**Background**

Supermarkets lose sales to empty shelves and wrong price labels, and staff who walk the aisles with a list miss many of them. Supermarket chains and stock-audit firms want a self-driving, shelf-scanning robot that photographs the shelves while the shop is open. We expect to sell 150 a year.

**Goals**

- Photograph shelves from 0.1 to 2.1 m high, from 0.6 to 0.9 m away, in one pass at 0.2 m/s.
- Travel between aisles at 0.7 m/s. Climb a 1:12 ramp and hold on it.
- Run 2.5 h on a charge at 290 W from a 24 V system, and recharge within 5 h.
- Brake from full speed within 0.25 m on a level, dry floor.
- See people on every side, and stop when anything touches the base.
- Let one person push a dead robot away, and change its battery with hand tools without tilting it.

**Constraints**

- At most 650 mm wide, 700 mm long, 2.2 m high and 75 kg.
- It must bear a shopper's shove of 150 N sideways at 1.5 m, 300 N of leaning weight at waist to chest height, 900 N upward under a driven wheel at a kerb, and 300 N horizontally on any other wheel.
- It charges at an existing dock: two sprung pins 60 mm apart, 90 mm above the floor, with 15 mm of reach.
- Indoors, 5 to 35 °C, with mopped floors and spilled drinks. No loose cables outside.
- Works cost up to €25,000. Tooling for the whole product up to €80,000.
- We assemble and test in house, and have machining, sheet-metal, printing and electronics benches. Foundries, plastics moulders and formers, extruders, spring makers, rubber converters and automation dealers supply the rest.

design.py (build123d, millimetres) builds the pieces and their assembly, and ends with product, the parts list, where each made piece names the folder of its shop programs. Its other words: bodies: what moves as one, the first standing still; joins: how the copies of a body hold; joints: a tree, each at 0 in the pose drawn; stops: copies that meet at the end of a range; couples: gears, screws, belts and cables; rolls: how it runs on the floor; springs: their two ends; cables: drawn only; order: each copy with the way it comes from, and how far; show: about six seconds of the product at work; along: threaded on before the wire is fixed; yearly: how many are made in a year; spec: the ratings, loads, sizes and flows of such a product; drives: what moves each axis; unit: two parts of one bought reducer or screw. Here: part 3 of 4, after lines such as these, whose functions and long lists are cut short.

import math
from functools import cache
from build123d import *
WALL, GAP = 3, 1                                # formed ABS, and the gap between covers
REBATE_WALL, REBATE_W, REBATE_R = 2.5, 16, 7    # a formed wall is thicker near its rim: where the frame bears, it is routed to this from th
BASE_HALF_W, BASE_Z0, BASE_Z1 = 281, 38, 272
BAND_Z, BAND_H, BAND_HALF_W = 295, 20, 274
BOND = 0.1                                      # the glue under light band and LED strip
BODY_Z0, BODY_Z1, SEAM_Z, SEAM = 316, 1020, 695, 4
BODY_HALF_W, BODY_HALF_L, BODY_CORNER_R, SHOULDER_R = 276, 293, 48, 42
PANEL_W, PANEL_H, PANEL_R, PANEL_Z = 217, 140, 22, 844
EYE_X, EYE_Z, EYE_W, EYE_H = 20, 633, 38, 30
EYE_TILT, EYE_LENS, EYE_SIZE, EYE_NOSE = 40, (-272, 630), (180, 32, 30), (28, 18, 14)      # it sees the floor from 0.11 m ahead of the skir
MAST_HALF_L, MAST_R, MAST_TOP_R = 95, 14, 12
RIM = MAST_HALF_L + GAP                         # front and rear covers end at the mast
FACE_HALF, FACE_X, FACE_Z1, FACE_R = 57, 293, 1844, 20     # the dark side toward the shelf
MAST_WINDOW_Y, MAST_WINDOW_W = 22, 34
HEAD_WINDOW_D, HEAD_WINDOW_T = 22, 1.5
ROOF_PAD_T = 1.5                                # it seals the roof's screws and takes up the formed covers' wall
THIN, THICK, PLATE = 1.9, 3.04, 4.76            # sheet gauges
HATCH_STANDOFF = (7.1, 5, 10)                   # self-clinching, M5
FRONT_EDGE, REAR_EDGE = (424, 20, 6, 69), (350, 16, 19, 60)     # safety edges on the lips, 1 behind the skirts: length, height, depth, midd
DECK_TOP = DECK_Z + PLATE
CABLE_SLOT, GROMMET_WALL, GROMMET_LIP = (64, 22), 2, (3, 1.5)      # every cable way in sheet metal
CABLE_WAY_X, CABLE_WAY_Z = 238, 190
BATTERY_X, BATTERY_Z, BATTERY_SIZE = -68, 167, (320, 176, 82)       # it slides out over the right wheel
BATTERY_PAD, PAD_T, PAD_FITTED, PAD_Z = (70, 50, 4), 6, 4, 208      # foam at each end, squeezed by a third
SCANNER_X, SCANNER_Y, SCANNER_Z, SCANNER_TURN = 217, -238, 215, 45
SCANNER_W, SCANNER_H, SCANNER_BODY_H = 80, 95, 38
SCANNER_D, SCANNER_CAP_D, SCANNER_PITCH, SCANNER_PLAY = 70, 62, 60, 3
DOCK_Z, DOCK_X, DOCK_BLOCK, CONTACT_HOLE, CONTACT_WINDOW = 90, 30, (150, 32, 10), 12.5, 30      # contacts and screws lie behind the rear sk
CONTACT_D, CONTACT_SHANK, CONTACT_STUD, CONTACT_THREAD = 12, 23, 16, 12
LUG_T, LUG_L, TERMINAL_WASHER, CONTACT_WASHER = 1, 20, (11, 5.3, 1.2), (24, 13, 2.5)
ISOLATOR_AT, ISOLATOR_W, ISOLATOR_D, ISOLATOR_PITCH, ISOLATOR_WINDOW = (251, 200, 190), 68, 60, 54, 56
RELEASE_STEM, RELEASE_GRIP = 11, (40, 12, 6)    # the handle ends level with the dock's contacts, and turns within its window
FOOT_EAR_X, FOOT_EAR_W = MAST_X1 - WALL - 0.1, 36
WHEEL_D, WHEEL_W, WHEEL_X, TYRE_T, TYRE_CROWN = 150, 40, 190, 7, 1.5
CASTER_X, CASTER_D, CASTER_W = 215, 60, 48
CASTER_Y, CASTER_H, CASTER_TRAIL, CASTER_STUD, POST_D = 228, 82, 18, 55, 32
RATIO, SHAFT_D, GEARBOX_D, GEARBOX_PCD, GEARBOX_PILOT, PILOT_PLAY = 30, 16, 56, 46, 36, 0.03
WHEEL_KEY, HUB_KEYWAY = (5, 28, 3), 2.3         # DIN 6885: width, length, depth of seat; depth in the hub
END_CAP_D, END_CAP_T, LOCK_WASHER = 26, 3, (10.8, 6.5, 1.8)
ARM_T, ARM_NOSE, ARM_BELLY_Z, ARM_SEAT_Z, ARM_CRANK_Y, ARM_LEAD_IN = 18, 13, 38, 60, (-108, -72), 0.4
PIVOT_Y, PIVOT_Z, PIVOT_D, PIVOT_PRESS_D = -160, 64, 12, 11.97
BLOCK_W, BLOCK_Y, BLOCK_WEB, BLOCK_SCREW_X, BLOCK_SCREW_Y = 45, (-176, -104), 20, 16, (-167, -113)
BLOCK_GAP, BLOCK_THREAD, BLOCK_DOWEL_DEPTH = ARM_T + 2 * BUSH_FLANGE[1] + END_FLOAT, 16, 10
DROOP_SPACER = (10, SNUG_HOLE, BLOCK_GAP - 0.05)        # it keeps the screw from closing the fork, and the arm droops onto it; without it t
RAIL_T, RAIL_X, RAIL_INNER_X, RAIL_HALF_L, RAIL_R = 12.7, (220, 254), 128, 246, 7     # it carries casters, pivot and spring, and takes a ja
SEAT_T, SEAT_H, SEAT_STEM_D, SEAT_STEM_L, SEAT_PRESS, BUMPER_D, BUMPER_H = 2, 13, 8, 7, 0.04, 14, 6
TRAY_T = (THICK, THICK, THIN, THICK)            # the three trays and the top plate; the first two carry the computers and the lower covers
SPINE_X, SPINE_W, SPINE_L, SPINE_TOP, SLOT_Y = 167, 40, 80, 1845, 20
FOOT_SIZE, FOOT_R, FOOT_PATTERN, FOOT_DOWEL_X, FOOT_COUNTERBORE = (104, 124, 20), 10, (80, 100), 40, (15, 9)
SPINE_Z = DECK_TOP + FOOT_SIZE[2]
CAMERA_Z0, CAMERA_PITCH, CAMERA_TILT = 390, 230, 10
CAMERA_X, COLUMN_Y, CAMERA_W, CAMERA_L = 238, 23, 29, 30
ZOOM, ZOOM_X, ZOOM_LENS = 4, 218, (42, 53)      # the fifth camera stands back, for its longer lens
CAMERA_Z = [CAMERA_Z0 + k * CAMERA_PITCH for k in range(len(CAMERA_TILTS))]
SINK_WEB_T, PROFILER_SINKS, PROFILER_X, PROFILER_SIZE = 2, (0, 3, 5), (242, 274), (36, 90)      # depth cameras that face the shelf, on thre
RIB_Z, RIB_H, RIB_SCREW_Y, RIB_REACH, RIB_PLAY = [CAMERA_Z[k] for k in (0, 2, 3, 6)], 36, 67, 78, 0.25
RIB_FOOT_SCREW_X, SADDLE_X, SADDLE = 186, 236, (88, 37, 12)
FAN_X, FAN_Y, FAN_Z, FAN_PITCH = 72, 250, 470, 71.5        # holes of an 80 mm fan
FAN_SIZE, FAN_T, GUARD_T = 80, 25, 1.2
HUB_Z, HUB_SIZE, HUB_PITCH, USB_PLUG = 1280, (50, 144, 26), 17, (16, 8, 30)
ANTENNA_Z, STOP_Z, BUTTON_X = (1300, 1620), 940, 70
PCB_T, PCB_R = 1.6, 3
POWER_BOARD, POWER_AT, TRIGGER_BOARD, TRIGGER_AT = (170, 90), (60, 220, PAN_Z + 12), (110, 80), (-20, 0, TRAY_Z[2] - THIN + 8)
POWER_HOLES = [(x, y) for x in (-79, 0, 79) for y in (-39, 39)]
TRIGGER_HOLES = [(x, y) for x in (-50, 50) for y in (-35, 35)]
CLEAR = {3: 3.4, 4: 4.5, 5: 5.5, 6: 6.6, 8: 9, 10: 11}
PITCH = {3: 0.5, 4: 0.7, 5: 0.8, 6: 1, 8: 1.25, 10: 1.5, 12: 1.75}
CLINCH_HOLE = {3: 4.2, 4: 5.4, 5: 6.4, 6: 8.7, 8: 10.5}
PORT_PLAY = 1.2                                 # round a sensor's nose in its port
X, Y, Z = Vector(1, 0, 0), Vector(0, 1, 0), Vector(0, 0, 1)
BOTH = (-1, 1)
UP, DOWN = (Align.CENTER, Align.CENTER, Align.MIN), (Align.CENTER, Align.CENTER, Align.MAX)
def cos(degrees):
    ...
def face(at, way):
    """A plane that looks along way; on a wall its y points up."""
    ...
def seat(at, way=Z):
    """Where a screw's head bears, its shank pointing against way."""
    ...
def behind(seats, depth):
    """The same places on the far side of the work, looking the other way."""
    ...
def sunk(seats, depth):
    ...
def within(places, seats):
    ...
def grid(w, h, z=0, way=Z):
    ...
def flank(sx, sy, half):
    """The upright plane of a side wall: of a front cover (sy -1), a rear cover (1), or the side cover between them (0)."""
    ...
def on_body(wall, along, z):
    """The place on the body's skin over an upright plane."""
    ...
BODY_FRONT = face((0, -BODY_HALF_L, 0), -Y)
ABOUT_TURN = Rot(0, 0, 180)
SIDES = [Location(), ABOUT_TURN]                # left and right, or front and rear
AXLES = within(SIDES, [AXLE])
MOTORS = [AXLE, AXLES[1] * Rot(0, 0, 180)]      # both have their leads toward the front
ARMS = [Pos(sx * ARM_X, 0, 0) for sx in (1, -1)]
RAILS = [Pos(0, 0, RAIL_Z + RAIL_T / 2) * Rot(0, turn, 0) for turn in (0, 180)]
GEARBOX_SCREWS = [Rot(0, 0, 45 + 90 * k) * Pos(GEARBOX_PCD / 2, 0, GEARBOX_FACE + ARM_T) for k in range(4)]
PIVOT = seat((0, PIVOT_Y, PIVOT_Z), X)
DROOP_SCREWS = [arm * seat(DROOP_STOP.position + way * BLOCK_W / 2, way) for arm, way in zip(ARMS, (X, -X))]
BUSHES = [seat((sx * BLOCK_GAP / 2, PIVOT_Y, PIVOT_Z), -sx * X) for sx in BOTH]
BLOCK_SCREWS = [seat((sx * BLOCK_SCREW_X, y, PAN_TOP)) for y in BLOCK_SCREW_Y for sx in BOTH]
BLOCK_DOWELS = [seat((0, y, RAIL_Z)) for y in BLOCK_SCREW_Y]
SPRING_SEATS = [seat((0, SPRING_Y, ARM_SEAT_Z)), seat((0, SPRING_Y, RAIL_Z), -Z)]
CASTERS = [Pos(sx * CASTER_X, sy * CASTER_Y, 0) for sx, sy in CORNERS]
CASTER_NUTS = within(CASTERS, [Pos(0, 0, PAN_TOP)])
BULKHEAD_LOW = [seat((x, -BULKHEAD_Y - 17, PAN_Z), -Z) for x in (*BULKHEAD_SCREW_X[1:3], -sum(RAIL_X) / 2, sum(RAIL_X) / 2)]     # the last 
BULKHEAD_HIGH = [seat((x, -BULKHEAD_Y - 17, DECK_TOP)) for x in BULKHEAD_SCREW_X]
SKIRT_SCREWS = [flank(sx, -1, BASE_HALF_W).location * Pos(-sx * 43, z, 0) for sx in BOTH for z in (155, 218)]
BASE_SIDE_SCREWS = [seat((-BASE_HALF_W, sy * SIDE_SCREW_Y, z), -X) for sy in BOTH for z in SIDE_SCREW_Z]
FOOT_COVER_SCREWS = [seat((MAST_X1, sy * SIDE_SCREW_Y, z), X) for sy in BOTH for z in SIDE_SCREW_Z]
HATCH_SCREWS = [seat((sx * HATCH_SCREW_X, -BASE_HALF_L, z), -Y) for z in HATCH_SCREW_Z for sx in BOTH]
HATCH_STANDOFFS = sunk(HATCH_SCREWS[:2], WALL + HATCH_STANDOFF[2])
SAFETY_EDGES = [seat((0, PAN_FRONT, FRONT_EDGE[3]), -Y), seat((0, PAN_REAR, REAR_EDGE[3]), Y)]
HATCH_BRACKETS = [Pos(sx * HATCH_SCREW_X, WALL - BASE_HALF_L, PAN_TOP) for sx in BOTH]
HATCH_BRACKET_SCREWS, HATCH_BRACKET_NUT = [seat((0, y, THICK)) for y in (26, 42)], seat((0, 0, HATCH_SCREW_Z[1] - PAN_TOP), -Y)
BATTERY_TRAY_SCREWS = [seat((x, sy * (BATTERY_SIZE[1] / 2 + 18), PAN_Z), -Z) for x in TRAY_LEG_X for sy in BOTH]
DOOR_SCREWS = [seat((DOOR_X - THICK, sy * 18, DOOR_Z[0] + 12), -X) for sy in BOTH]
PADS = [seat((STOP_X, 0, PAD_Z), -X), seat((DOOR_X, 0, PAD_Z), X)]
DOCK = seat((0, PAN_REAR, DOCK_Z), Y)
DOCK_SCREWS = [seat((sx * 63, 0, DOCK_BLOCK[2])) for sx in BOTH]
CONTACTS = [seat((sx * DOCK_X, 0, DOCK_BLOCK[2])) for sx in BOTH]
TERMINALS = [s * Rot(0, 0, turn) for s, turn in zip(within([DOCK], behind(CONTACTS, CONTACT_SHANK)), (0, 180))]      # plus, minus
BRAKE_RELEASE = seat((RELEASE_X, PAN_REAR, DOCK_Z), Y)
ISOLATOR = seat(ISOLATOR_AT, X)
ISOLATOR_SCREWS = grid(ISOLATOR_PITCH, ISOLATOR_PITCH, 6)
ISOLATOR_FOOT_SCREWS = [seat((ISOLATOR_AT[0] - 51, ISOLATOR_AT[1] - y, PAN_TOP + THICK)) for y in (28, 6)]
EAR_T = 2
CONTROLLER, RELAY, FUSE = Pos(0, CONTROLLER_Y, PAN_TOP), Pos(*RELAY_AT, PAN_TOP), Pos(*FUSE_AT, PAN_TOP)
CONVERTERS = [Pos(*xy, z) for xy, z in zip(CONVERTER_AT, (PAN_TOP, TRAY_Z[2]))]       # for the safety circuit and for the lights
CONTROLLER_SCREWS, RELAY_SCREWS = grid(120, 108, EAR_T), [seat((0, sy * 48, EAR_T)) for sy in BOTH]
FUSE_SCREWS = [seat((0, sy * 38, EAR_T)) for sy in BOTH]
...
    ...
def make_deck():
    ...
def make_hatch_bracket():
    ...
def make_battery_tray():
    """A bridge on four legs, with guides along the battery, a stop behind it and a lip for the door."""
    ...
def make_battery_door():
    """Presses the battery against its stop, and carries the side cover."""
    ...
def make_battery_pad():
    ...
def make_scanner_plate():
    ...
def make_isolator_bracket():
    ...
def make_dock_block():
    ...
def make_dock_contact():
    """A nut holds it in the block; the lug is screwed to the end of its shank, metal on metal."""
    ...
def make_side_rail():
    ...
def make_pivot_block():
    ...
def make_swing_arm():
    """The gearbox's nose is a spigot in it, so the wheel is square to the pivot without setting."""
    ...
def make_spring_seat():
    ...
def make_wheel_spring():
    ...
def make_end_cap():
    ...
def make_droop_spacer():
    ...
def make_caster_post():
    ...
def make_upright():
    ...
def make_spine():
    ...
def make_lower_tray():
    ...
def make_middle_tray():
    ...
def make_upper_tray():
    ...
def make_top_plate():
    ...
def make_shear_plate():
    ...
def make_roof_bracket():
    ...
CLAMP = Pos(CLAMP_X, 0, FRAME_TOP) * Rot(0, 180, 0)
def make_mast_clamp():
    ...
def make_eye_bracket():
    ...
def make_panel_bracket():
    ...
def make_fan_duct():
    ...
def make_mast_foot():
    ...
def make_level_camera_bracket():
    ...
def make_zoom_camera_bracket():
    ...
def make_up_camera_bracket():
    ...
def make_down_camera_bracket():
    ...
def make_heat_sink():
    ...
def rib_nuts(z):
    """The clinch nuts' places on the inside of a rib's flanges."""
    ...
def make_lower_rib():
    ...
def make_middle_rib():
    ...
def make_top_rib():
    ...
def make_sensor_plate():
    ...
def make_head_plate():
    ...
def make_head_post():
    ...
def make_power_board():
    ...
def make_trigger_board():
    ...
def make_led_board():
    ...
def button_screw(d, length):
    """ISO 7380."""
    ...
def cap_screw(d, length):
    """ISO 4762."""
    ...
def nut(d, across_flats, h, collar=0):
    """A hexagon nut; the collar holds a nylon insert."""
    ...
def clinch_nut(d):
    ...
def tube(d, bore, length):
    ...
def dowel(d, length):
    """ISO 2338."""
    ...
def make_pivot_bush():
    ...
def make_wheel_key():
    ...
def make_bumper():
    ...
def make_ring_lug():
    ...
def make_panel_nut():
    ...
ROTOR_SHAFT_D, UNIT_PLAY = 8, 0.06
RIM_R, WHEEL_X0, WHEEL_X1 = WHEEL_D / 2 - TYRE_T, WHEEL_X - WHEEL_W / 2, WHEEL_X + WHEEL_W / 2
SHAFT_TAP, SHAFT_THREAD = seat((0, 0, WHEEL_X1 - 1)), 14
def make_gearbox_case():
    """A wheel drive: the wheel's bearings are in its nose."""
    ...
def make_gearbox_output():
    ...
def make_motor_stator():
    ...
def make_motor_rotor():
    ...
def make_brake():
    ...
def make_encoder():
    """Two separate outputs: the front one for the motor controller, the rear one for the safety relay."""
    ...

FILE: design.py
def make_wheel_hub():
    bore, boss, rim, web = SHAFT_D / 2, 17, RIM_R - 5, 4
    half = [(bore, 0.5 - WHEEL_W / 2), (bore + 0.5, -WHEEL_W / 2), (boss, -WHEEL_W / 2), (boss + 2, -web), (rim - 2, -web), (rim, -WHEEL_W / 2), (RIM_R, -WHEEL_W / 2)]
    with BuildPart() as part:
        add(Pos(0, 0, WHEEL_X) * turned(*half, *[(r, -z) for r, z in half[::-1]]))
        block(-WHEEL_KEY[0] / 2, WHEEL_KEY[0] / 2, 0, bore + HUB_KEYWAY, WHEEL_X0, WHEEL_X1, Mode.SUBTRACT)
    return part.part


def make_tyre():
    shoulder = WHEEL_D / 2 - TYRE_CROWN
    with BuildPart() as part:
        with BuildSketch(Plane.XZ) as section:
            with BuildLine():
                Polyline((shoulder, WHEEL_X1), (RIM_R, WHEEL_X1), (RIM_R, WHEEL_X0), (shoulder, WHEEL_X0))
                ThreePointArc((shoulder, WHEEL_X0), (WHEEL_D / 2, WHEEL_X), (shoulder, WHEEL_X1))
            make_face()
            fillet(section.vertices().group_by(Axis.X)[-1], 2)
        revolve(axis=Axis.Z)
    return part.part


def make_caster_stem():
    with BuildPart() as part:
        with BuildSketch(Plane.XY.offset(CASTER_H - 5)):
            RegularPolygon(9.5, 6, major_radius=False)
        extrude(amount=5)
        rod(10, CASTER_H, CASTER_H + CASTER_STUD)
        rod(12, CASTER_D + 4, CASTER_H - 5)
    return part.part


def make_caster_fork():
    r = CASTER_D / 2
    with BuildPart() as part:
        rod(34, CASTER_D + 1.5, CASTER_H - 5.05)
        extrude(Plane.YZ * outline([(-14, 50), (CASTER_TRAIL - 6, r - 14), (CASTER_TRAIL + 16, r - 8), (CASTER_TRAIL + 16, 58), (10, 72), (-14, 72)], 6), amount=5, both=True)
        rod(12 + UNIT_PLAY, CASTER_D + 3.9, CASTER_H, Mode.SUBTRACT)
        holes([seat((6, CASTER_TRAIL, r), X)], 8 + UNIT_PLAY)
    return part.part


def make_caster_wheel():
    with BuildPart() as part:
        for sz in BOTH:
            rod(CASTER_D, *sorted((sz * 5.3, sz * CASTER_W / 2)))
        fillet(part.edges().filter_by(GeomType.CIRCLE), 5)
        for sz in BOTH:
            rod(34, *sorted((sz * (CASTER_W / 2 - 2), sz * CASTER_W / 2)), Mode.SUBTRACT)
        rod(8, 1 - CASTER_W / 2, CASTER_W / 2 - 1)
    return part.part


BATTERY_PLUG_AT = Vector(BATTERY_X - BATTERY_SIZE[0] / 2 - 10, 56, CABLE_WAY_Z + 10)
BATTERY_POLES = [BATTERY_PLUG_AT + Vector(0, 12, sz * 8) for sz in (-1, 1)]     # plus, minus
BATTERY_DATA = BATTERY_PLUG_AT + Vector(0, 12, -24)


def make_battery():
    with BuildPart() as part:
        lay(pane(BATTERY_X, 0, *BATTERY_SIZE[:2], 8), BATTERY_Z, BATTERY_SIZE[2])
        fillet(part.faces().filter_by(Axis.Z).edges(), 4)
        with Locations(BATTERY_PLUG_AT):     # its angled 50 A plug
            Box(20, 24, 36)
        with Locations(BATTERY_DATA - Y * 8):       # and the BMS's
            Box(20, 16, 8)
    return part.part


def eared(w, l, h, screws, d):
    """A case with a foot that reaches out under its screws."""
    xs, ys = [abs(s.position.X) + d + 1 for s in screws], [abs(s.position.Y) + d for s in screws]
    lay(pane(0, 0, max(w, 2 * max(xs)), 2 * max(ys), 2), 0, screws[0].position.Z)
    lay(pane(0, 0, w, l, 2), 0, h)
    holes(screws, CLEAR[d])


CONTROLLER_SIZE, RELAY_SIZE, CONVERTER_SIZE, FUSE_SIZE = (140, 94, 28), (68, 80, 58), (44, 80, 24), (30, 62, 18)
PLUG_H = 6


def make_motor_controller():
    w, l, h = CONTROLLER_SIZE
    with BuildPart() as part:
        eared(w, l, h, CONTROLLER_SCREWS, 4)
        block(-w / 2 - PLUG_H, w / 2 + PLUG_H, -38, 38, 10, 24)
        block(-60, 60, 17, 33, h, h + PLUG_H)
        with Locations(*[(0, y, h) for y in range(-40, 10, 8)]):
            Box(w - 16, 2, PLUG_H, align=UP)
    return part.part


def module(w, l, h):
    with BuildPart() as part:
        eared(w, l, h, RELAY_SCREWS, 4)
        with Locations((0, -24, h), (0, 24, h)):
            Box(w - 4, 16, PLUG_H, align=UP)
    return part.part


def make_safety_relay():
    return module(*RELAY_SIZE)


def make_converter():
    return module(*CONVERTER_SIZE)


def make_main_fuse():
    with BuildPart() as part:
        eared(*FUSE_SIZE, FUSE_SCREWS, 4)
        with Locations((0, -20, FUSE_SIZE[2]), (0, 20, FUSE_SIZE[2])):
            Cylinder(7, PLUG_H, align=UP)
    return part.part


def make_scanner():
    r, cap, slot = SCANNER_D / 2, SCANNER_CAP_D / 2, BAND_Z - WALL - SCANNER_Z
    with BuildPart() as part:
        lay(pane(0, 0, SCANNER_W, SCANNER_W, 6), 0, SCANNER_BODY_H)
        add(turned((0, 0), (r, 0), (r, slot - 22), (cap, slot - 1), (cap, SCANNER_H - 2), (cap - 2, SCANNER_H), (0, SCANNER_H)))
        block(-18, 18, SCANNER_W / 2, SCANNER_W / 2 + PLUG_H, 6, 22)
        holes(sunk(SCANNER_SCREWS, THICK), 4, 9)
    return part.part


def safety_edge(length, height, depth, _):
    with BuildPart() as part:
        Box(length, height, depth, align=UP)
        fillet(part.edges().filter_by(Axis.X).group_by(Axis.Z)[-1], min(height, depth) / 3)
    return part.part


def make_front_safety_edge():
    return safety_edge(*FRONT_EDGE)


def make_rear_safety_edge():
    return safety_edge(*REAR_EDGE)


def port(unit, z, k):
    """The mouth of the k-th socket on a computer or the switch; two rows of seven."""
    return Vector(unit[0] + unit[2] / 2 + PLUG_H, unit[1] + (k % 7 - 3) * 17, z + 13 + 20 * (k // 7))


def computer(k, sockets):
    (unit, z), fins = UNITS[k], 8
    x, y, l, w, h = unit
    with BuildPart() as part:
        lay(pane(x, y, l, w, 5), z, h)
        if k < 2:
            with Locations(*[(x, y + v, z + h) for v in range(12 - w // 2, w // 2 - 8, 12)]):
                Box(l, 7, fins, align=DOWN, mode=Mode.SUBTRACT)
        with Locations(*[seat(port(unit, z, n), X) for n in sockets]):
            Box(14, 11, PLUG_H, align=DOWN)
        holes(sunk(CASE_SCREWS[k], THICK), 4, 8)
    return part.part


def make_image_computer():
    return computer(0, (7, *range(9, 14)))


def make_navigation_computer():
    return computer(1, range(14))


def make_ethernet_switch():
    return computer(2, (*range(6), *range(7, 14)))


def make_light_panel():
    with BuildPart() as part:
        lay(pane(0, 0, PANEL_W + 20, PANEL_H + 18, 4), 0, LIGHT_PANEL_DEPTH - 2 * WALL - 0.5)
        block(70, 90, -36, -24, -PLUG_H, 0)
        holes(sunk(LIGHT_PANEL_SCREWS, THIN), 4, 8)
    return part.part


def make_floor_camera():
    with BuildPart() as part:
        lay(pane(0, 0, *EYE_SIZE[:2], 10), 0, EYE_SIZE[2])
        lay(pane(EYE_X, 0, *EYE_NOSE[:2], 5), EYE_SIZE[2], EYE_NOSE[2])
        block(62, 78, -5, 5, -PLUG_H, 0)
        holes(sunk(EYE_SCREWS, THIN), 4, 8)
    return part.part


def make_fan():
    with BuildPart() as part:
        lay(pane(0, 0, FAN_SIZE, FAN_SIZE, 4), 0, FAN_T)
        rod(FAN_SIZE - 4, 0, FAN_T, Mode.SUBTRACT)
        rod(32, 0, FAN_T - 2)
        with PolarLocations(0, 2, angular_range=180):
            Box(FAN_SIZE - 2, 4, 3, align=UP)
        with Locations(*[Rot(0, 0, k * 360 / 7) * Pos(25, 0, 14) * Rot(40, 0, 0) for k in range(7)]):
            Box(22, 20, 1.2)
        holes(FAN_SCREWS, CLEAR[4], 2 * FAN_T)
    return part.part


def make_fan_guard():
    with BuildPart() as part:
        for d in range(FAN_SIZE, 10, -13):
            add(Pos(0, 0, FAN_T) * tube(d, d - 3, GUARD_T))
        for turn in (45, 135):
            lay(Rot(0, 0, turn) * oval(0, 0, FAN_PITCH / cos(45), 3), FAN_T, GUARD_T)
        with Locations(*FAN_SCREWS):
            Cylinder(4.2, GUARD_T, align=DOWN)
        holes(FAN_SCREWS, CLEAR[4])
    return part.part


def make_speaker():
    with BuildPart() as part:
        lay(pane(0, 0, 52, 52, 4), 0, 22)
        with Locations((0, 0, 22)):
            Cone(8, 22, 7, align=DOWN, mode=Mode.SUBTRACT)
        block(-6, 6, -4, 4, -PLUG_H, 0)
        holes(sunk(SPEAKER_SCREWS, THIN), 3, 8)
    return part.part


SWITCH_DEPTH = 42
SWITCH_BODY = [(0, -SWITCH_DEPTH), (10, -SWITCH_DEPTH), (10, -16), (11, -16), (11, 0), (15, 0)]


def make_stop_button():
    return turned(*SWITCH_BODY, (15, 8), (11, 9), (11, 14), (20, 16), (20, 23), (15, 27), (0, 28))


def make_reset_button():
    return turned(*SWITCH_BODY, (15, 2), (14, 3), (10, 3), (10, 2), (0, 2))


def make_power_button():
    return turned(*SWITCH_BODY, (15, 2), (14, 3), (10, 3), (10, 1), (0, 1))


def make_brake_release():
    with BuildPart() as part:
        add(turned(*SWITCH_BODY, (15, 2), (4, 3), (4, RELEASE_STEM), (0, RELEASE_STEM)))
        lay(oval(0, 0, *RELEASE_GRIP[:2]), RELEASE_STEM, RELEASE_GRIP[2])
    return part.part


ISOLATOR_DEPTH, ISOLATOR_STUDS = 45, grid(26, 26, -59, -Z)


def make_isolator():
    with BuildPart() as part:
        lay(pane(0, 0, ISOLATOR_W, ISOLATOR_W, 6), 0, ISOLATOR_SCREWS[0].position.Z)
        rod(ISOLATOR_D, -ISOLATOR_DEPTH, 0)
        rod(44, 0, 10)
        lay(oval(0, 0, 12, 42), 10, 11)
        with Locations(*ISOLATOR_STUDS):
            Cylinder(3, 15, align=DOWN)
        holes(ISOLATOR_SCREWS, CLEAR[4])
    return part.part


STRIP_END = 20


def make_led_strip():
    w, l = BAND_HALF_W - WALL - 1, BODY_HALF_L - WALL - 1
    with BuildPart() as part:
        fold(Plane.XY, [(-w, -STRIP_END), (-w, -l), (w, -l), (w, -RIM - 4)], 3, 8, BODY_CORNER_R - WALL - 4)
    return part.part


@cache
def grommet(t):
    """For a cable slot in sheet of thickness t, whose upper face is z = 0."""
    (w, l), (reach, lip) = CABLE_SLOT, GROMMET_LIP
    with BuildPart() as part:
        lay(oval(0, 0, w, l), -t, t)
        for z in (0, -t - lip):
            lay(oval(0, 0, w + 2 * reach, l + 2 * reach), z, lip)
        lay(oval(0, 0, w - 2 * GROMMET_WALL, l - 2 * GROMMET_WALL), -t - lip, t + 2 * lip, Mode.SUBTRACT)
    return part.part


def make_cable_saddle():
    w, l, t = SADDLE
    with BuildPart() as part:
        lay(pane(0, -l / 2, w, l, 3), -t / 2, t)
        lay(pane(0, -l / 2, w - 5, l - 5, 3), -t / 2, t, Mode.SUBTRACT)
    return part.part


C_MOUNT, LENS_Z = 25.4, CAMERA_L / 2 + 2        # C-mount: 1 inch, 32 threads an inch


def make_shelf_camera():
    with BuildPart() as part:
        lay(pane(0, 0, CAMERA_W, CAMERA_W, 2), -CAMERA_L / 2, CAMERA_L)
        rod(28, CAMERA_L / 2, LENS_Z)
        rod(C_MOUNT, LENS_Z - 5, LENS_Z, Mode.SUBTRACT)
        block(-9, 9, -9, 9, -CAMERA_L / 2 - 12, -CAMERA_L / 2)      # angled plugs
        holes(sunk(CAMERA_SCREWS, THIN), 3, 6)
    return part.part


def lens(length):
    return turned((0, -4), (C_MOUNT / 2, -4), (C_MOUNT / 2, 0), (14, 0), (14, 5), (15, 5), (15, 11), (14, 11), (14, 14), (15, 14), (15, length), (12.5, length), (11, length - 3), (0, length - 1.5))


def make_fixed_lens():
    return lens(30)


def make_wide_lens():
    return lens(26)


def make_zoom_lens():
    r, length = ZOOM_LENS[0] / 2, ZOOM_LENS[1]
    return turned((0, -4), (C_MOUNT / 2, -4), (C_MOUNT / 2, 0), (14, 0), (14, 4), (r, 4), (r, 20), (r - 1, 20), (r - 1, 34), (r, 34), (r, length), (15, length), (13, length - 3), (0, length - 1.5))


FOCUS_PLUG = seat((0, -15 - PLUG_H, 20), -Y)


def make_focus_lens():
    """Its barrel is turned and locked so that the driver's socket points down."""
    with BuildPart() as part:
        add(lens(32))
        with Locations(FOCUS_PLUG):
            Box(12, 8, PLUG_H + 2, align=DOWN)
    return part.part


PROFILER_PLUG = Vector(PROFILER_X[0] - PLUG_H, COLUMN_Y + 8, -20)


def make_shelf_depth_camera():
    (back, front), (w, h) = PROFILER_X, PROFILER_SIZE
    with BuildPart() as part:
        extrude(face((back, 0, 0), X) * pane((SINK_WEB_T + w) / 2, 0, w, h, 4), amount=front - back)
        extrude(face((front, 0, 0), X) * pane(COLUMN_Y, 0, 26, h - 6, 8), amount=FACE_X - WALL - 2 - front)
        with Locations(seat(PROFILER_PLUG, -X)):
            Box(8, 12, PLUG_H, align=DOWN)
        holes(sunk(PROFILER_SCREWS, SINK_WEB_T), 3, 7)
    return part.part


def mast_sensor(k, size, ports):
    at = MAST_SENSORS[k].position
    with BuildPart() as part:
        lay(pane(0, 0, *size, 3), 0, SENSOR_REACH - WALL - 6)
        for n in ports:
            lay(Pos(-at.X, -at.Z) * mast_ports(-PORT_PLAY)[n], 0, SENSOR_REACH - (0.5, HEAD_WINDOW_T, -4, 0, 0, 0)[n])
        holes(sunk(SENSOR_SCREWS, THIN), 3, 9)
    return part.part


def make_forward_camera():
    return mast_sensor(0, (29, 29), [0])


def make_signal_lamp():
    return mast_sensor(1, (30, 48), [1])


def make_depth_camera():
    return mast_sensor(2, (36, 62), [2, 3, 4, 5])


def make_sensor_hub():
    with BuildPart() as part:
        eared(*HUB_SIZE, HUB_SCREWS, 5)
        with Locations(*HUB_SOCKETS):
            Box(*USB_PLUG, align=UP)
    return part.part


def make_head_camera():
    with BuildPart() as part:
        eared(24, 15, 10, EYE_EARS, 3)
        rod(14, 10, 18)
    return part.part


def make_ranger():
    with BuildPart() as part:
        eared(26, 32, 17, RANGER_EARS, 3)
        rod(14, 17, 19)
    return part.part


def make_antenna():
    with BuildPart() as part:
        lay(pane(0, 0, 18, 100, 2), 0, 5)
    return part.part


# ================================================================ fasteners: name -> (standard, diameter, length, seats)
SHELL_SCREWS = [shell_screws(sy, heights) for heights in (RIB_Z[:2], RIB_Z[2:]) for sy in BOTH]
SCREWS = {
    "Gearbox screw": ("ISO4762", 5, 25, within(AXLES, GEARBOX_SCREWS)),
    "Wheel screw": ("ISO4762", 6, 16, within(AXLES, [Pos(0, 0, WHEEL_X1 + END_CAP_T + LOCK_WASHER[2])])),
    "Block screw": ("ISO4762", 6, 30, within(ARMS, BLOCK_SCREWS)),
    "Droop screw": ("ISO4762", 6, 55, DROOP_SCREWS),
    "Battery screw": ("ISO7380", 5, 10, BATTERY_TRAY_SCREWS + DOOR_SCREWS),
    "Hatch bracket screw": ("ISO7380", 5, 10, within(HATCH_BRACKETS, HATCH_BRACKET_SCREWS)),
    "Dock screw": ("ISO7380", 5, 16, within([DOCK], DOCK_SCREWS)),
    "Terminal screw": ("ISO4762", 5, 10, sunk(TERMINALS, -LUG_T - TERMINAL_WASHER[2])),
    "Isolator bracket screw": ("ISO7380", 5, 10, ISOLATOR_FOOT_SCREWS),
    "Isolator screw": ("ISO7380", 4, 12, within([ISOLATOR], ISOLATOR_SCREWS)),
    "Unit screw": ("ISO7380", 4, 8, UNIT_SCREWS + CONVERTER_SCREWS),
    "Board screw": ("ISO7380", 3, 6, [Pos(at[0] + x, at[1] + y, at[2] + PCB_T) for at, places in ((POWER_AT, POWER_HOLES), (TRIGGER_AT, TRIGGER_HOLES)) for x, y in places]),
    "Ranger screw": ("ISO7380", 3, 8, within(RANGERS[:1], RANGER_EARS)),
    "Bulkhead screw": ("ISO7380", 6, 12, within(SIDES, BULKHEAD_LOW[:2]) + within(SIDES, BULKHEAD_HIGH)),
    "Rail screw": ("ISO7380", 6, 25, within(SIDES, sunk(BULKHEAD_LOW[2:], -RAIL_T))),
    "Scanner screw": ("ISO7380", 4, 10, within(SCANNERS, SCANNER_SCREWS)),
    "Hanger screw": ("ISO7380", 5, 10, within(SIDES, HANGER_SCREWS)),
    "Neck screw": ("ISO7380", 4, 10, NECK_SCREWS),
    "Profile screw": ("ISO4762", 8, 25, UPRIGHT_LOW + UPRIGHT_HIGH + HEAD_PLATE_SCREWS),
    "Spine screw": ("ISO4762", 8, 30, within([FOOT], SPINE_SCREWS)),
    "Foot screw": ("ISO4762", 8, 30, within([FOOT], FOOT_SCREWS)),
    "Camera bracket screw": ("ISO7380", 5, 30, within([Pos(0, 0, z) for z in CAMERA_Z], CAMERA_FOOT_SCREWS)),
    "Camera screw": ("ISO7380", 3, 6, within(CAMERAS, CAMERA_SCREWS)),
    "Sink screw": ("ISO7380", 5, 30, within(LIGHTS, SINK_SCREWS)),
    "LED screw": ("ISO7380", 3, 6, within(LIGHTS, LED_SCREWS)),
    "Depth camera screw": ("ISO7380", 3, 8, within(PROFILERS, PROFILER_SCREWS)),
    "Rib screw": ("ISO7380", 5, 30, within(sum(RIBS, []), RIB_SCREWS)),
    "Sensor screw": ("ISO7380", 3, 8, within(MAST_SENSORS, SENSOR_SCREWS)),
    "Sensor plate screw": ("ISO7380", 5, 30, SENSOR_PLATE_SCREWS + within([HUB], HUB_SCREWS)),
    "Face screw": ("ISO7380", 4, 10, within(LIGHTS, FACE_SCREW)),
    "Shell screw": ("ISO7380", 4, 10, sum(SHELL_SCREWS, [])),
    "Tray screw": ("ISO7380", 5, 25, sum(TRAY_SCREWS, [])),
    "Case screw": ("ISO7380", 4, 10, sum(CASE_SCREWS, [])),
    "Bracket screw": ("ISO7380", 4, 8, sum(BRACKET_SCREWS, []) + within(EYES, EYE_SCREWS) + within([LIGHT_PANEL], LIGHT_PANEL_SCREWS)),
    "Shear plate screw": ("ISO7380", 5, 25, within(SHEAR_PLATES, SHEAR_PLATE_SCREWS)),
    "Duct screw": ("ISO7380", 5, 25, DUCT_SCREWS),
    "Fan screw": ("ISO7380", 4, 30, within(FANS, FAN_SCREWS)),
    "Speaker screw": ("ISO7380", 3, 8, within([SPEAKER], SPEAKER_SCREWS)),
    "Clamp screw": ("ISO7380", 6, 10, CLAMP_TOP_SCREWS),
    "Clamp spine screw": ("ISO4762", 5, 35, CLAMP_SPINE_SCREWS),
    "Roof screw": ("ISO7380", 4, 12, within(ROOF_BRACKETS, ROOF_FOOT_SCREWS) + within(ROOF_BRACKETS, ROOF_SCREWS)),
    "Post screw": ("ISO4762", 5, 14, POST_SCREWS),
    "Head sensor screw": ("ISO7380", 3, 6, within(HEAD_EYES, EYE_EARS) + within(RANGERS[1:], RANGER_EARS)),
    "Head screw": ("ISO7380", 4, 30, HEAD_SCREWS),
    "Skirt screw": ("ISO7380", 5, 10, within(SIDES, SKIRT_SCREWS) + BASE_SIDE_SCREWS + FOOT_COVER_SCREWS + HATCH_SCREWS),
    "Cover screw": ("ISO7380", 4, 10, sum(TRAY_COVER_SCREWS, [])),
}
SEATS = {name: row[3] for name, row in SCREWS.items()}
RIB_NAMES = [f"Lower rib-{n}" for n in range(1, 5)] + [f"{name} rib-{n}" for name in ("Middle", "Top") for n in (1, 2)]
TRAY_NAMES = ["Lower tray-1", "Middle tray-1", "Upper tray-1", "Top plate-1"]
# name -> [(the sheet that it is pressed into, place)]
CLINCHED = {
    "Clinch nut M3": [],
    "Clinch nut M4": [(name, *behind([s], tab_depth(s) + t)) for name, seats, t in zip(TRAY_NAMES, TRAY_COVER_SCREWS, TRAY_T) for s in seats]
    + [("Upper tray-1", s) for s in behind(CONVERTER_SCREWS, EAR_T + THIN)]
    + [(name, s) for name, seats, t in zip(TRAY_NAMES[1:], BRACKET_SCREWS, TRAY_T[1:]) for s in behind(seats, THIN + t)]
    + [(name, place * s) for name, place, z in zip(RIB_NAMES, sum(RIBS, []), sorted(RIB_Z * 2)) for s in rib_nuts(z)]
    + [("Isolator bracket-1", s) for s in behind(SEATS["Isolator screw"], ISOLATOR_SCREWS[0].position.Z + THICK)]
    + [("Top plate-1", s) for s in behind(within(ROOF_BRACKETS, ROOF_FOOT_SCREWS), 2 * THICK)]
    + [(f"Roof bracket-{n}", place * s) for n, place in enumerate(ROOF_BRACKETS, 1) for s in behind(ROOF_SCREWS, WALL + ROOF_PAD_T + THICK)]
    + [("Fan duct-1", s) for s in behind(SEATS["Fan screw"], GUARD_T + FAN_T + THIN)],
    "Clinch nut M5": [(f"Bulkhead-{n}", side * s) for n, side in enumerate(SIDES, 1) for s in behind(SKIRT_SCREWS, REBATE_WALL + THICK) + behind(HANGER_SCREWS, 2 * THICK)]
    + [("Battery tray-1", s) for s in behind(SEATS["Battery screw"], 2 * THICK)] + [("Battery door-1", s) for s in behind(BASE_SIDE_SCREWS, WALL + THICK)]
    + [(f"Hatch bracket-{n}", place * s) for n, place in enumerate(HATCH_BRACKETS, 1) for s in behind([HATCH_BRACKET_NUT], THICK)],
    "Clinch nut M6": [(f"Bulkhead-{n}", side * s) for n, side in enumerate(SIDES, 1) for s in behind(BULKHEAD_LOW, 2 * THICK) + behind(BULKHEAD_HIGH, PLATE + THICK)],
    "Clinch nut M8": [("Deck-1", s) for s in behind(SEATS["Foot screw"], FOOT_SIZE[2] + PLATE)],
    "Hatch standoff": [("Pan-1", s) for s in HATCH_STANDOFFS],
    "Long standoff": [("Pan-1", s) for s in POWER_POSTS],
    "Short standoff": [("Upper tray-1", s) for s in TRIGGER_POSTS],
}
for thread, entries in PAN_NUTS.items():
    CLINCHED[f"Clinch nut M{thread}"] += [("Pan-1", s) for s in behind(entries, THICK)]
# name -> [(the sheet that it is snapped into, place)]
GROMMETS = {
    "Thin grommet": [("Upper tray-1", place) for place in TRAY_WAYS[2]],
    "Grommet": [("Pan-1", place) for place in PAN_WAYS] + [("Bulkhead-1", BULKHEAD_WAYS[1])] + [("Bulkhead-2", ABOUT_TURN * place) for place in BULKHEAD_WAYS] + [("Top plate-1", *TOP_PLATE_WAY)]
    + [(name, place) for name, places in zip(TRAY_NAMES, TRAY_WAYS[:2]) for place in places],
    "Thick grommet": [("Deck-1", place) for place in risers(DECK_TOP)],
}


def screws(name):
    standard, d, length, seats = SCREWS[name]
    return [s * (cap_screw if standard == "ISO4762" else button_screw)(d, length) for s in seats]


def at(places, piece):
    return [place * piece for place in places]


def pressed(name, piece):
    return [place * piece for _, place in (CLINCHED | GROMMETS)[name]]


def along_axle(*xs):
    return within(AXLES, [Pos(0, 0, x) for x in xs])


WHEEL_KEYS = within(AXLES, [seat((0, SHAFT_D / 2 - WHEEL_KEY[2], WHEEL_X), Y)])
SEATS_OF_SPRINGS = within(ARMS, SPRING_SEATS)        # on the arm, on the rail
CASTER_WHEELS = within(CASTERS, [seat((0, CASTER_TRAIL, CASTER_D / 2), X)])
BAND = Pos(0, 0, BAND_Z + BOND + BAND_H / 2)
MAST_WINDOWS = [seat((FACE_X - WALL, sy * MAST_WINDOW_Y, (CAMERA_Z0 + CAMERA_Z[-1]) / 2), X) for sy in BOTH]
ANTENNAS = [seat((215 + 24 * k, MAST_HALF_L - WALL, z), -Y) for k, z in enumerate(ANTENNA_Z)]
PANEL_SWITCHES = within([ABOUT_TURN], BUTTONS) + [BRAKE_RELEASE]
SEAMS = [Pos(0, sy * (RIM - GAP / 2), 0) for sy in BOTH]

SADDLES = within(sum(RIBS, [])[:-1], [Pos(SADDLE_X, -SPINE_L / 2 - THICK, 0)])
STRIP = Pos(0, 0, BAND_Z + BOND + 4)
LENSES = within(CAMERAS, [Pos(0, 0, LENS_Z)])


def cameras_on(tilt, x=CAMERA_X):
    return [Pos(0, 0, z) for z, mount in zip(CAMERA_Z, CAMERA_MOUNTS) if mount == (tilt, x)]


if __name__ == "__main__":
    assembly = Compound(children=[
        make_pan(),  # Pan-1
        *at(SIDES, make_bulkhead()),  # Bulkhead
        make_deck(),  # Deck-1
        *at(HATCH_BRACKETS, make_hatch_bracket()),  # Hatch bracket
        make_battery_tray(),  # Battery tray-1
        *at(PADS, make_battery_pad()),  # Battery pad
        make_battery(),  # Battery-1
        make_battery_door(),  # Battery door-1
        DOCK * make_dock_block(),  # Dock block-1
        *at(within([DOCK], CONTACTS), make_dock_contact()),  # Dock contact
        *at(within([DOCK], behind(CONTACTS, DOCK_BLOCK[2])), tube(*CONTACT_WASHER)),  # Contact washer
        *at(within([DOCK], behind(CONTACTS, DOCK_BLOCK[2] + CONTACT_WASHER[2])), nut(CONTACT_D, 18, 6)),  # Contact nut
        *at(TERMINALS, make_ring_lug()),  # Ring lug
        *at(sunk(TERMINALS, -LUG_T), tube(*TERMINAL_WASHER)),  # Terminal washer
        CONTROLLER * make_motor_controller(),  # Motor controller-1
        RELAY * make_safety_relay(),  # Safety relay-1
        *at(CONVERTERS, make_converter()),  # Converter
        FUSE * make_main_fuse(),  # Main fuse-1
        make_isolator_bracket(),  # Isolator bracket-1
        ISOLATOR * make_isolator(),  # Isolator-1
        Pos(*POWER_AT) * make_power_board(),  # Power board-1
        *at(SIDES, make_scanner_plate()),  # Scanner plate
        *at(SCANNERS, make_scanner()),  # Scanner
        *at(sunk(SCANNERS, -SCANNER_BODY_H), make_scanner_seal()),  # Scanner seal
        SAFETY_EDGES[0] * make_front_safety_edge(),  # Front safety edge-1
        SAFETY_EDGES[1] * make_rear_safety_edge(),  # Rear safety edge-1
        *at(RANGERS, make_ranger()),  # Shelf ranger

        *at(RAILS, make_side_rail()),  # Side rail
        *at(ARMS, make_pivot_block()),  # Pivot block
        *at(within(ARMS, sunk(BLOCK_DOWELS, BLOCK_DOWEL_DEPTH)), dowel(6, 20)),  # Block dowel
        *at(within(ARMS, BUSHES), make_pivot_bush()),  # Pivot bush
        *at(within(ARMS, sunk([PIVOT], BLOCK_W / 2)), dowel(PIVOT_D, BLOCK_W)),  # Pivot pin
        *at(ARMS, make_swing_arm()),  # Swing arm
        *at(sunk(DROOP_SCREWS, (BLOCK_W + DROOP_SPACER[2]) / 2), make_droop_spacer()),  # Droop spacer
        *at(behind(DROOP_SCREWS, BLOCK_W), nut(6, 10, 5.2, 1.8)),  # Droop nut
        *at(SEATS_OF_SPRINGS, make_spring_seat()),  # Spring seat
        *at(sunk(SEATS_OF_SPRINGS[::2], -SEAT_T), make_wheel_spring()),  # Wheel spring
        *at(sunk(SEATS_OF_SPRINGS[1::2], -SEAT_T - SEAT_H), make_bumper()),  # Bumper
        *at(WHEEL_KEYS, make_wheel_key()),  # Wheel key
        *at(AXLES, make_wheel_hub()),  # Wheel hub
        *at(AXLES, make_tyre()),  # Tyre
        *at(along_axle(WHEEL_X1), make_end_cap()),  # End cap
        *at(along_axle(WHEEL_X1 + END_CAP_T), tube(*LOCK_WASHER)),  # Lock washer
        *at(AXLES, make_gearbox_case()),  # Gearbox case
        *at(AXLES, make_gearbox_output()),  # Gearbox output
        *at(MOTORS, make_motor_stator()),  # Motor stator
        *at(MOTORS, make_motor_rotor()),  # Motor rotor
        *at(MOTORS, make_brake()),  # Brake
        *at(MOTORS, make_encoder()),  # Encoder

        *at(CASTERS, make_caster_stem()),  # Caster stem
        *at(CASTERS, make_caster_fork()),  # Caster fork
        *at(CASTER_WHEELS, make_caster_wheel()),  # Caster wheel
        *at(sunk(CASTERS, -CASTER_H), make_caster_post()),  # Caster post
        *at(CASTER_NUTS, nut(10, 16, 8.4, 3)),  # Caster nut

        *at(UPRIGHTS, make_upright()),  # Upright
        make_lower_tray(),  # Lower tray-1
        make_middle_tray(),  # Middle tray-1
        make_upper_tray(),  # Upper tray-1
        make_top_plate(),  # Top plate-1
        *at(SHEAR_PLATES, make_shear_plate()),  # Shear plate
        *at(ROOF_BRACKETS, make_roof_bracket()),  # Roof bracket
        *at(sunk(ROOF_BRACKETS, -ROOF_PAD_Z), make_roof_pad()),  # Roof pad
        CLAMP * make_mast_clamp(),  # Mast clamp-1
        make_image_computer(),  # Image computer-1
        make_navigation_computer(),  # Navigation computer-1
        make_ethernet_switch(),  # Ethernet switch-1
        Pos(*TRIGGER_AT) * make_trigger_board(),  # Trigger board-1
        *at(SIDES, make_eye_bracket()),  # Floor camera bracket
        *at(EYES, make_floor_camera()),  # Floor camera
        make_panel_bracket(),  # Panel bracket-1
        LIGHT_PANEL * make_light_panel(),  # Light panel-1
        make_fan_duct(),  # Fan duct-1
        *at(FANS, make_fan()),  # Fan
        *at(FANS, make_fan_guard()),  # Fan guard
        SPEAKER * make_speaker(),  # Speaker-1

        FOOT * make_mast_foot(),  # Mast foot-1
        *at(within([FOOT], behind(FOOT_DOWELS, -PLATE)), dowel(6, 20)),  # Foot dowel
        Pos(SPINE_X, 0, SPINE_Z) * make_spine(),  # Spine-1
        *at(cameras_on(0), make_level_camera_bracket()),  # Level camera bracket
        *at(cameras_on(CAMERA_TILT), make_up_camera_bracket()),  # Up camera bracket
        *at(cameras_on(-CAMERA_TILT), make_down_camera_bracket()),  # Down camera bracket
        *at(cameras_on(0, ZOOM_X), make_zoom_camera_bracket()),  # Zoom camera bracket
        *at(CAMERAS, make_shelf_camera()),  # Shelf camera
        *at(LENSES[:2] + LENSES[5:], make_fixed_lens()),  # Fixed lens
        LENSES[2] * make_focus_lens(),  # Focusing lens-1
        LENSES[3] * make_wide_lens(),  # Wide lens-1
        LENSES[ZOOM] * make_zoom_lens(),  # Zoom lens-1
        *at(LIGHTS, make_heat_sink()),  # Heat sink
        *at(within(LIGHTS, [LED_PLACE]), make_led_board()),  # LED board
        *at(PROFILERS, make_shelf_depth_camera()),  # Shelf depth camera
        *at(RIBS[0] + RIBS[1], make_lower_rib()),  # Lower rib
        *at(RIBS[2], make_middle_rib()),  # Middle rib
        *at(RIBS[3], make_top_rib()),  # Top rib
        *at(SADDLES, make_cable_saddle()),  # Cable saddle
        make_sensor_plate(),  # Sensor plate-1
        MAST_SENSORS[0] * make_forward_camera(),  # Forward camera-1
        MAST_SENSORS[1] * make_signal_lamp(),  # Signal lamp-1
        MAST_SENSORS[1] * Pos(0, 0, SENSOR_REACH - HEAD_WINDOW_T) * make_lamp_lens(),  # Lamp lens-1
        MAST_SENSORS[2] * make_depth_camera(),  # Depth camera-1
        HUB * make_sensor_hub(),  # Sensor hub-1
        *at(ANTENNAS, make_antenna()),  # Antenna
        make_head_plate(),  # Head plate-1
        make_head_post(),  # Head post-1
        *at(HEAD_EYES, make_head_camera()),  # Head camera

        make_front_skirt(),  # Front skirt-1
        ABOUT_TURN * make_rear_skirt(),  # Rear skirt-1
        make_hatch(),  # Hatch-1
        make_base_side_cover(),  # Base side cover-1
        make_foot_cover(),  # Mast foot cover-1
        seat((FOOT_EAR_X - WALL, 0, (BASE_Z0 + BASE_Z1) / 2), X) * make_ranger_window(),  # Ranger window-1
        make_front_neck(),  # Front neck-1
        make_rear_neck(),  # Rear neck-1
        make_front_apron(),  # Front apron-1
        make_rear_apron(),  # Rear apron-1
        *at([BAND, BAND * Rot(180, 0, 0)], make_light_band()),  # Light band
        *at([STRIP, STRIP * Rot(180, 0, 0)], make_led_strip()),  # LED strip
        make_lower_front_cover(),  # Lower front cover-1
        ABOUT_TURN * make_lower_rear_cover(),  # Lower rear cover-1
        make_lower_side_cover(),  # Lower side cover-1
        make_upper_front_cover(),  # Upper front cover-1
        ABOUT_TURN * make_upper_rear_cover(),  # Upper rear cover-1
        make_upper_side_cover(),  # Upper side cover-1
        *at(SEAMS, make_roof_seal()),  # Roof seal
        *at(SEAMS, make_side_seal()),  # Side seal
        *at(SIDES, make_waist_seal()),  # Waist seal
        on_body(flank(-1, 0, BODY_HALF_W), 0, SEAM_Z) * make_side_waist_seal(),  # Side waist seal-1
        Pos(0, 0, BODY_Z1 - WALL - PAD_T) * make_mast_collar(),  # Mast collar-1
        PANEL * Pos(0, 0, -2 * WALL) * make_panel_window(),  # Panel window-1
        on_body(BODY_FRONT, 0, SEAM_Z) * Pos(0, 21, -WALL - PAD_T) * make_inlet_filter(),  # Inlet filter-1
        PANEL_SWITCHES[0] * make_stop_button(),  # Stop button-1
        PANEL_SWITCHES[1] * make_reset_button(),  # Reset button-1
        PANEL_SWITCHES[2] * make_power_button(),  # Power button-1
        PANEL_SWITCHES[3] * make_brake_release(),  # Brake release-1
        *at(behind(PANEL_SWITCHES[:3], WALL) + behind(PANEL_SWITCHES[3:], THICK), make_panel_nut()),  # Panel nut
        make_mast_face(),  # Mast face-1
        *at(MAST_WINDOWS, make_mast_window()),  # Mast window
        make_lower_front_shell(),  # Lower front mast shell-1
        make_lower_rear_shell(),  # Lower rear mast shell-1
        make_upper_front_shell(),  # Upper front mast shell-1
        make_upper_rear_shell(),  # Upper rear mast shell-1
        make_head(),  # Head-1
        *at(sunk(HEAD_WINDOWS, HEAD_WINDOW_T), make_head_window()),  # Head window

        *pressed("Thin grommet", grommet(THIN)),  # Thin grommet
        *pressed("Grommet", grommet(THICK)),  # Grommet
        *pressed("Thick grommet", grommet(PLATE)),  # Thick grommet
        *pressed("Clinch nut M3", clinch_nut(3)),  # Clinch nut M3
        *pressed("Clinch nut M4", clinch_nut(4)),  # Clinch nut M4
        *pressed("Clinch nut M5", clinch_nut(5)),  # Clinch nut M5
        *pressed("Clinch nut M6", clinch_nut(6)),  # Clinch nut M6
        *pressed("Clinch nut M8", clinch_nut(8)),  # Clinch nut M8
        *pressed("Hatch standoff", tube(*HATCH_STANDOFF)),  # Hatch standoff
        *pressed("Long standoff", tube(CLINCH_HOLE[3], 3, 12)),  # Long standoff
        *pressed("Short standoff", tube(CLINCH_HOLE[3], 3, 8)),  # Short standoff
        *screws("Gearbox screw"),  # Gearbox screw
        *screws("Wheel screw"),  # Wheel screw
        *screws("Block screw"),  # Block screw
        *screws("Droop screw"),  # Droop screw
        *screws("Battery screw"),  # Battery screw
        *screws("Hatch bracket screw"),  # Hatch bracket screw
        *screws("Dock screw"),  # Dock screw
        *screws("Terminal screw"),  # Terminal screw
        *screws("Isolator bracket screw"),  # Isolator bracket screw
        *screws("Isolator screw"),  # Isolator screw
        *screws("Unit screw"),  # Unit screw
        *screws("Board screw"),  # Board screw
        *screws("Ranger screw"),  # Ranger screw
        *screws("Bulkhead screw"),  # Bulkhead screw
        *screws("Rail screw"),  # Rail screw
        *screws("Scanner screw"),  # Scanner screw
        *screws("Hanger screw"),  # Hanger screw
        *screws("Neck screw"),  # Neck screw
        *screws("Profile screw"),  # Profile screw
        *screws("Spine screw"),  # Spine screw
        *screws("Foot screw"),  # Foot screw
        *screws("Camera bracket screw"),  # Camera bracket screw
        *screws("Camera screw"),  # Camera screw
        *screws("Sink screw"),  # Sink screw
        *screws("LED screw"),  # LED screw
        *screws("Depth camera screw"),  # Depth camera screw
        *screws("Rib screw"),  # Rib screw
        *screws("Sensor screw"),  # Sensor screw
        *screws("Sensor plate screw"),  # Sensor plate screw
        *screws("Face screw"),  # Face screw
        *screws("Shell screw"),  # Shell screw
        *screws("Tray screw"),  # Tray screw
        *screws("Case screw"),  # Case screw
        *screws("Bracket screw"),  # Bracket screw
        *screws("Shear plate screw"),  # Shear plate screw
        *screws("Duct screw"),  # Duct screw
        *screws("Fan screw"),  # Fan screw
        *screws("Speaker screw"),  # Speaker screw
        *screws("Clamp screw"),  # Clamp screw
        *screws("Clamp spine screw"),  # Clamp spine screw
        *screws("Roof screw"),  # Roof screw
        *screws("Post screw"),  # Post screw
        *screws("Head sensor screw"),  # Head sensor screw
        *screws("Head screw"),  # Head screw
        *screws("Skirt screw"),  # Skirt screw
        *screws("Cover screw"),  # Cover screw
    ])


# ================================================================ the product
GREY, CHARCOAL, BLACK, OPAL = "#c8cac7 plastic", "#55575b plastic", "#1d1d20 plastic", "#ffffff plastic"
STEEL, SHEET, BAR, PROFILE = "mild steel S235", "aluminium 5052-H32", "aluminium 6061-T6", "aluminium 6063-T6"
MADE = [
    ("ABS", CHARCOAL, ["Front skirt", "Rear skirt", "Hatch", "Base side cover"]),
    ("ABS", GREY, ["Mast foot cover", "Lower front cover", "Lower rear cover", "Lower side cover", "Upper front cover", "Upper rear cover", "Upper side cover",
                   "Lower front mast shell", "Lower rear mast shell", "Upper front mast shell", "Upper rear mast shell"]),
    ("ABS", BLACK, ["Front neck", "Rear neck", "Front apron", "Rear apron", "Mast face"]),
    ("PETG", "#303033 plastic", ["Head"]),
    ("acrylic", OPAL, ["Light band", "Panel window", "Lamp lens"]),
    ("acrylic", "clear", ["Mast window"]),
    ("acrylic", "#26262a plastic", ["Ranger window", "Head window"]),
    ("foam", "black foam", ["Inlet filter", "Battery pad", "Scanner seal", "Mast collar"]),
    ("rubber EPDM", "black rubber", ["Roof pad"]),
    ("acetal (POM)", BLACK, ["Dock block"]),
    ("brass C360", "nickel", ["Dock contact"]),
    (STEEL, "black paint", ["Pan", "Hatch bracket"]),
    ("steel C45", "blackened steel", ["End cap", "Droop spacer"]),
    ("spring steel", "spring steel", ["Wheel spring"]),
    (SHEET, "aluminium", ["Bulkhead", "Battery tray", "Battery door", "Deck", "Scanner plate", "Isolator bracket", "Lower tray", "Middle tray", "Upper tray", "Top plate", "Shear plate", "Roof bracket", "Floor camera bracket", "Panel bracket",
                          "Fan duct", "Level camera bracket", "Up camera bracket", "Down camera bracket", "Zoom camera bracket", "Lower rib", "Middle rib", "Top rib", "Sensor plate", "Head plate"]),
    (BAR, "aluminium", ["Side rail", "Pivot block", "Swing arm", "Spring seat", "Caster post", "Mast foot", "Mast clamp", "Head post"]),
    (PROFILE, "aluminium", ["Upright", "Spine"]),
    (PROFILE, "black anodised aluminium", ["Heat sink"]),
    ("FR4", "green", ["Power board", "Trigger board"]),
    ("FR4", "white", ["LED board"]),
]


def threads(seats, d, depth, male=False, pitch=None):
    return [{"male": male, "d": d, "pitch": pitch or PITCH[d], "from": list(s.position), "to": list((s * Pos(0, 0, -depth)).position)} for s in seats]


def unit(name, grams, finish=BLACK, material="ABS", taps=None):
    return {"bought": name, "grams": grams, "finish": finish, "material": material, **({"threads": taps} if taps else {})}


GEARMOTOR = "planetary wheel gearbox 30:1, 15 Nm, wheel load 1200 N, with brushless motor 24 V 100 W, spring brake 0.15 Nm with hand release and safety encoder (SIL 2) 1024 lines with two separate outputs"
WHEEL = "polyurethane drive wheel 150 x 40, aluminium centre, keyed bore 16, 200 kg"
CASTER = "twin-wheel swivel castor 60, ball race, stem M10 x 55, 50 kg"
HERE = [Location()]
BOUGHT = {
    "Gearbox case": unit(GEARMOTOR, 560, "steel", "steel C45", threads(sunk(GEARBOX_SCREWS, ARM_T), 5, 10)),
    "Gearbox output": unit(GEARMOTOR, 420, "steel", "steel C45", threads([SHAFT_TAP], 6, SHAFT_THREAD)),
    "Motor stator": unit(GEARMOTOR, 380, "black paint", BAR),
    "Motor rotor": unit(GEARMOTOR, 180, "steel", "steel C45"),
    "Brake": unit(GEARMOTOR, 220, "zinc steel", STEEL),
    "Encoder": unit(GEARMOTOR, 60),
    "Wheel hub": unit(WHEEL, 520, "aluminium", "aluminium A380"),
    "Tyre": unit(WHEEL, 130, "#2b2b2b rubber", "TPU"),
    "Lock washer": unit("wedge-lock washer pair M6", 1, "zinc steel", "steel C45"),
    "Wheel key": unit("parallel key DIN 6885 A 5 x 5 x 28", 5, "steel", "steel C45"),
    "Pivot bush": unit("flanged plain bush 12 x 14 x 12, self-lubricating polymer, bore E10 once pressed into H7", 1, BLACK, "acetal (POM)"),
    "Pivot pin": {"bought": f"ISO2338 {PIVOT_D}x{BLOCK_W}"},
    "Droop nut": {"bought": "ISO7040 M6"},
    "Caster nut": {"bought": "ISO7040 M10"},
    "Block dowel": {"bought": "ISO2338 6x20"},
    "Foot dowel": {"bought": "ISO2338 6x20"},
    "Caster stem": unit(CASTER, 70, "zinc steel", STEEL, threads([Pos(0, 0, CASTER_H + CASTER_STUD)], 10, CASTER_STUD, True)),
    "Caster fork": unit(CASTER, 70, BLACK, "PA6-GF30"),
    "Caster wheel": unit(CASTER, 110, "#2b2b2b rubber", "PA6"),
    "Bumper": unit("polyurethane bumper 14 x 6, 90 Shore A, self-adhesive", 1, "black rubber", "TPU"),
    "Battery": unit("LiFePO4 battery 25.6 V 30 Ah with protection board (BMS), thermistor and charge gauge on CAN", 7800, "#20407a plastic"),
    "Contact washer": {"bought": f"ISO7089 M{CONTACT_D}"},
    "Contact nut": {"bought": f"ISO4035 M{CONTACT_D}"},
    "Ring lug": unit("crimp ring lug M5 for 2.5 mm2, tinned copper", 2, "nickel", "copper"),
    "Terminal washer": unit("conical spring washer DIN 6796 M5", 1, "zinc steel", "spring steel"),
    "Motor controller": unit("two-channel brushless motor controller 24 V (10 to 60 V) 2 x 15 A with safe torque off, brake outputs, CAN and inertial sensor", 450, "black anodised aluminium", BAR),
    "Safety relay": unit("configurable two-channel safety relay 24 V, instant and delayed outputs 3 A, inputs for two safety encoders and two safety edges, flange mount", 420, "#e0b400 plastic"),
    "Converter": unit("DC-DC converter, 18 to 36 V in, 24 V 3 A out", 150, "aluminium", BAR),
    "Main fuse": unit("bolt-down fuse 30 A 58 V in its holder", 50),
    "Isolator": unit("two-pole battery isolator switch 48 V 100 A, lockable, four M6 studs", 260, "#c0281e plastic", "PA6-GF30"),
    "Brake release": unit("turn-to-lock pull handle for two Bowden cables, with switch 24 V 3 A, 22 mm", 120, BLACK, "PA6", threads(HERE, 22, 16, True, 1)),
    "Reset button": unit("push button, one NO contact 24 V 3 A, flush, 22 mm", 40, "#24508c plastic", "PA6", threads(HERE, 22, 16, True, 1)),
    "Power button": unit("latching push button, one NO contact 24 V 3 A, flush, 22 mm", 40, BLACK, "PA6", threads(HERE, 22, 16, True, 1)),
    "Front safety edge": unit("flat safety edge switch 20 x 6, 424 long, self-adhesive, 24 V, with 8.2 k end resistor", 50, "black rubber", "rubber EPDM"),
    "Rear safety edge": unit("safety edge switch 16 x 19, 350 long, self-adhesive, 24 V, with 8.2 k end resistor", 70, "black rubber", "rubber EPDM"),
    "Stop button": unit("latching emergency stop button, two NC contacts 24 V 3 A, 22 mm", 60, "#c0281e plastic", "PA6", threads(HERE, 22, 16, True, 1)),
    "Panel nut": unit("lock nut M22 x 1", 5, "nickel", "brass C360", threads([Pos(0, 0, 5)], 22, 5, False, 1)),
    "Scanner": unit("safety laser scanner 80 x 80 x 95, 270 degrees, switched fields to 5 m, 24 V 6 W", 500, BLACK, "PC", threads(sunk(SCANNER_SCREWS, THICK), 4, 9)),
    "Shelf ranger": unit("laser distance sensor 5 V 0.5 W", 20),
    "Image computer": unit("image computer with solid-state drives, 24 V (9 to 36 V) 90 W", 3600, "black anodised aluminium", BAR, threads(sunk(CASE_SCREWS[0], THICK), 4, 8)),
    "Navigation computer": unit("navigation computer with wireless LAN, 24 V (9 to 36 V) 35 W", 1100, "black anodised aluminium", BAR, threads(sunk(CASE_SCREWS[1], THICK), 4, 8)),
    "Ethernet switch": unit("twelve-port Ethernet switch with PoE, 24 V (12 to 48 V) 10 W", 650, "#24508c paint", BAR, threads(sunk(CASE_SCREWS[2], THICK), 4, 8)),
    "Light panel": unit("LED light panel, VESA 75, USB 5 V 4.5 W", 520, BLACK, BAR, threads(sunk(LIGHT_PANEL_SCREWS, THIN), 4, 8)),
    "Floor camera": unit("time-of-flight depth camera, 100 by 75 degrees, USB 5 V 2.5 W", 260, "#1c1c2c plastic", "PC", threads(sunk(EYE_SCREWS, THIN), 4, 8)),
    "Fan": unit("fan 80 x 25, 24 V 2 W", 85, BLACK, "PBT-GF30"),
    "Fan guard": unit("wire finger guard 80 mm", 14, "chrome", STEEL),
    "Speaker": unit("speaker 8 ohm 3 W", 60, taps=threads(sunk(SPEAKER_SCREWS, THIN), 3, 8)),
    "LED strip": unit("side-view LED strip 24 V 5 W, 1 m", 35, OPAL, "PVC"),
    "Shelf camera": unit("industrial camera 29 x 29, 2/3 inch sensor at least 8.2 x 6.6, C-mount, PoE 48 V 3 W", 90, "black anodised aluminium", BAR,
                         threads(sunk(CAMERA_SCREWS, THIN), 3, 6) + threads([Pos(0, 0, LENS_Z)], C_MOUNT, 5, False, 0.794)),
    **{name: unit(f"C-mount lens for 2/3 inch sensors, {kind}", grams, "black anodised aluminium", BAR, threads(HERE, C_MOUNT, 4, True, 0.794)) for name, kind, grams in (
        ("Fixed lens", "12 mm", 60), ("Wide lens", "6 mm", 60), ("Zoom lens", "zoom 12 to 36 mm", 105), ("Focusing lens", "12 mm, with liquid focusing cell and built-in driver, USB 5 V 0.5 W", 75))},
    "Shelf depth camera": unit("stereo depth camera, 87 by 58 degrees, USB 5 V 2 W", 100, BLACK, BAR, threads(sunk(PROFILER_SCREWS, SINK_WEB_T), 3, 7)),
    "Forward camera": unit("navigation camera, USB 5 V 1.5 W", 60, taps=threads(sunk(SENSOR_SCREWS, THIN), 3, 9)),
    "Signal lamp": unit("LED signal lamp, USB 5 V 1 W", 50, taps=threads(sunk(SENSOR_SCREWS, THIN), 3, 9)),
    "Depth camera": unit("time-of-flight depth camera, USB 5 V 3 W", 110, taps=threads(sunk(SENSOR_SCREWS, THIN), 3, 9)),
    "Sensor hub": unit("industrial eight-port USB hub 144 x 50 x 26, 24 V (10 to 30 V) 15 W", 280, "black anodised aluminium", BAR),
    "Head camera": unit("board camera, USB 5 V 0.7 W", 12),
    "Antenna": unit("adhesive antenna 2.4 and 5 GHz", 10),
    **{f"Clinch nut M{d}": {"bought": f"CLINCH M{d}"} for d in (3, 4, 5, 6)},
    "Clinch nut M8": unit("self-clinching nut M8", 4, "zinc steel", STEEL, threads([Pos(0, 0, 5.5)], 8, 6.4)),
    "Cable saddle": unit("adhesive cable saddle with latch, 88 x 37", 6, BLACK, "PA6"),
    **{name: unit(f"oval grommet 64 x 22 for sheet of {t}", 4, "black rubber", "rubber EPDM") for name, t in (("Thin grommet", 2), ("Grommet", 3), ("Thick grommet", 5))},
    **{name: unit(f"T-section gap seal 9 x 4, cut to {length}", grams, "#c8cac7 rubber", "rubber EPDM") for name, length, grams in (("Roof seal", 640, 11), ("Side seal", 378, 6))},
    **{name: unit(f"self-adhesive bulb seal 13 x 3.5, cut to {length}", grams, "black rubber", "rubber EPDM") for name, length, grams in (("Waist seal", 790, 18), ("Side waist seal", 190, 4))},
    "Hatch standoff": {"bought": f"STANDOFF M5x{HATCH_STANDOFF[2]}"},
    "Long standoff": {"bought": "STANDOFF M3x12"},
    "Short standoff": {"bought": "STANDOFF M3x8"},
    **{name: {"bought": f"{standard} M{d}x{length}"} for name, (standard, d, length, _) in SCREWS.items()},     # but for the terminal screws, all with a locking patch
}
BOUGHT["Skirt screw"]["finish"] = BOUGHT["Face screw"]["finish"] = BOUGHT["Head screw"]["finish"] = "blackened steel"


def copies(name, first, last=None):
    return [f"{name}-{n}" for n in range(first, (last or first) + 1)]


def share(name, n, each):
    """The n-th set of so many copies."""
    return copies(name, each * (n - 1) + 1, each * n)
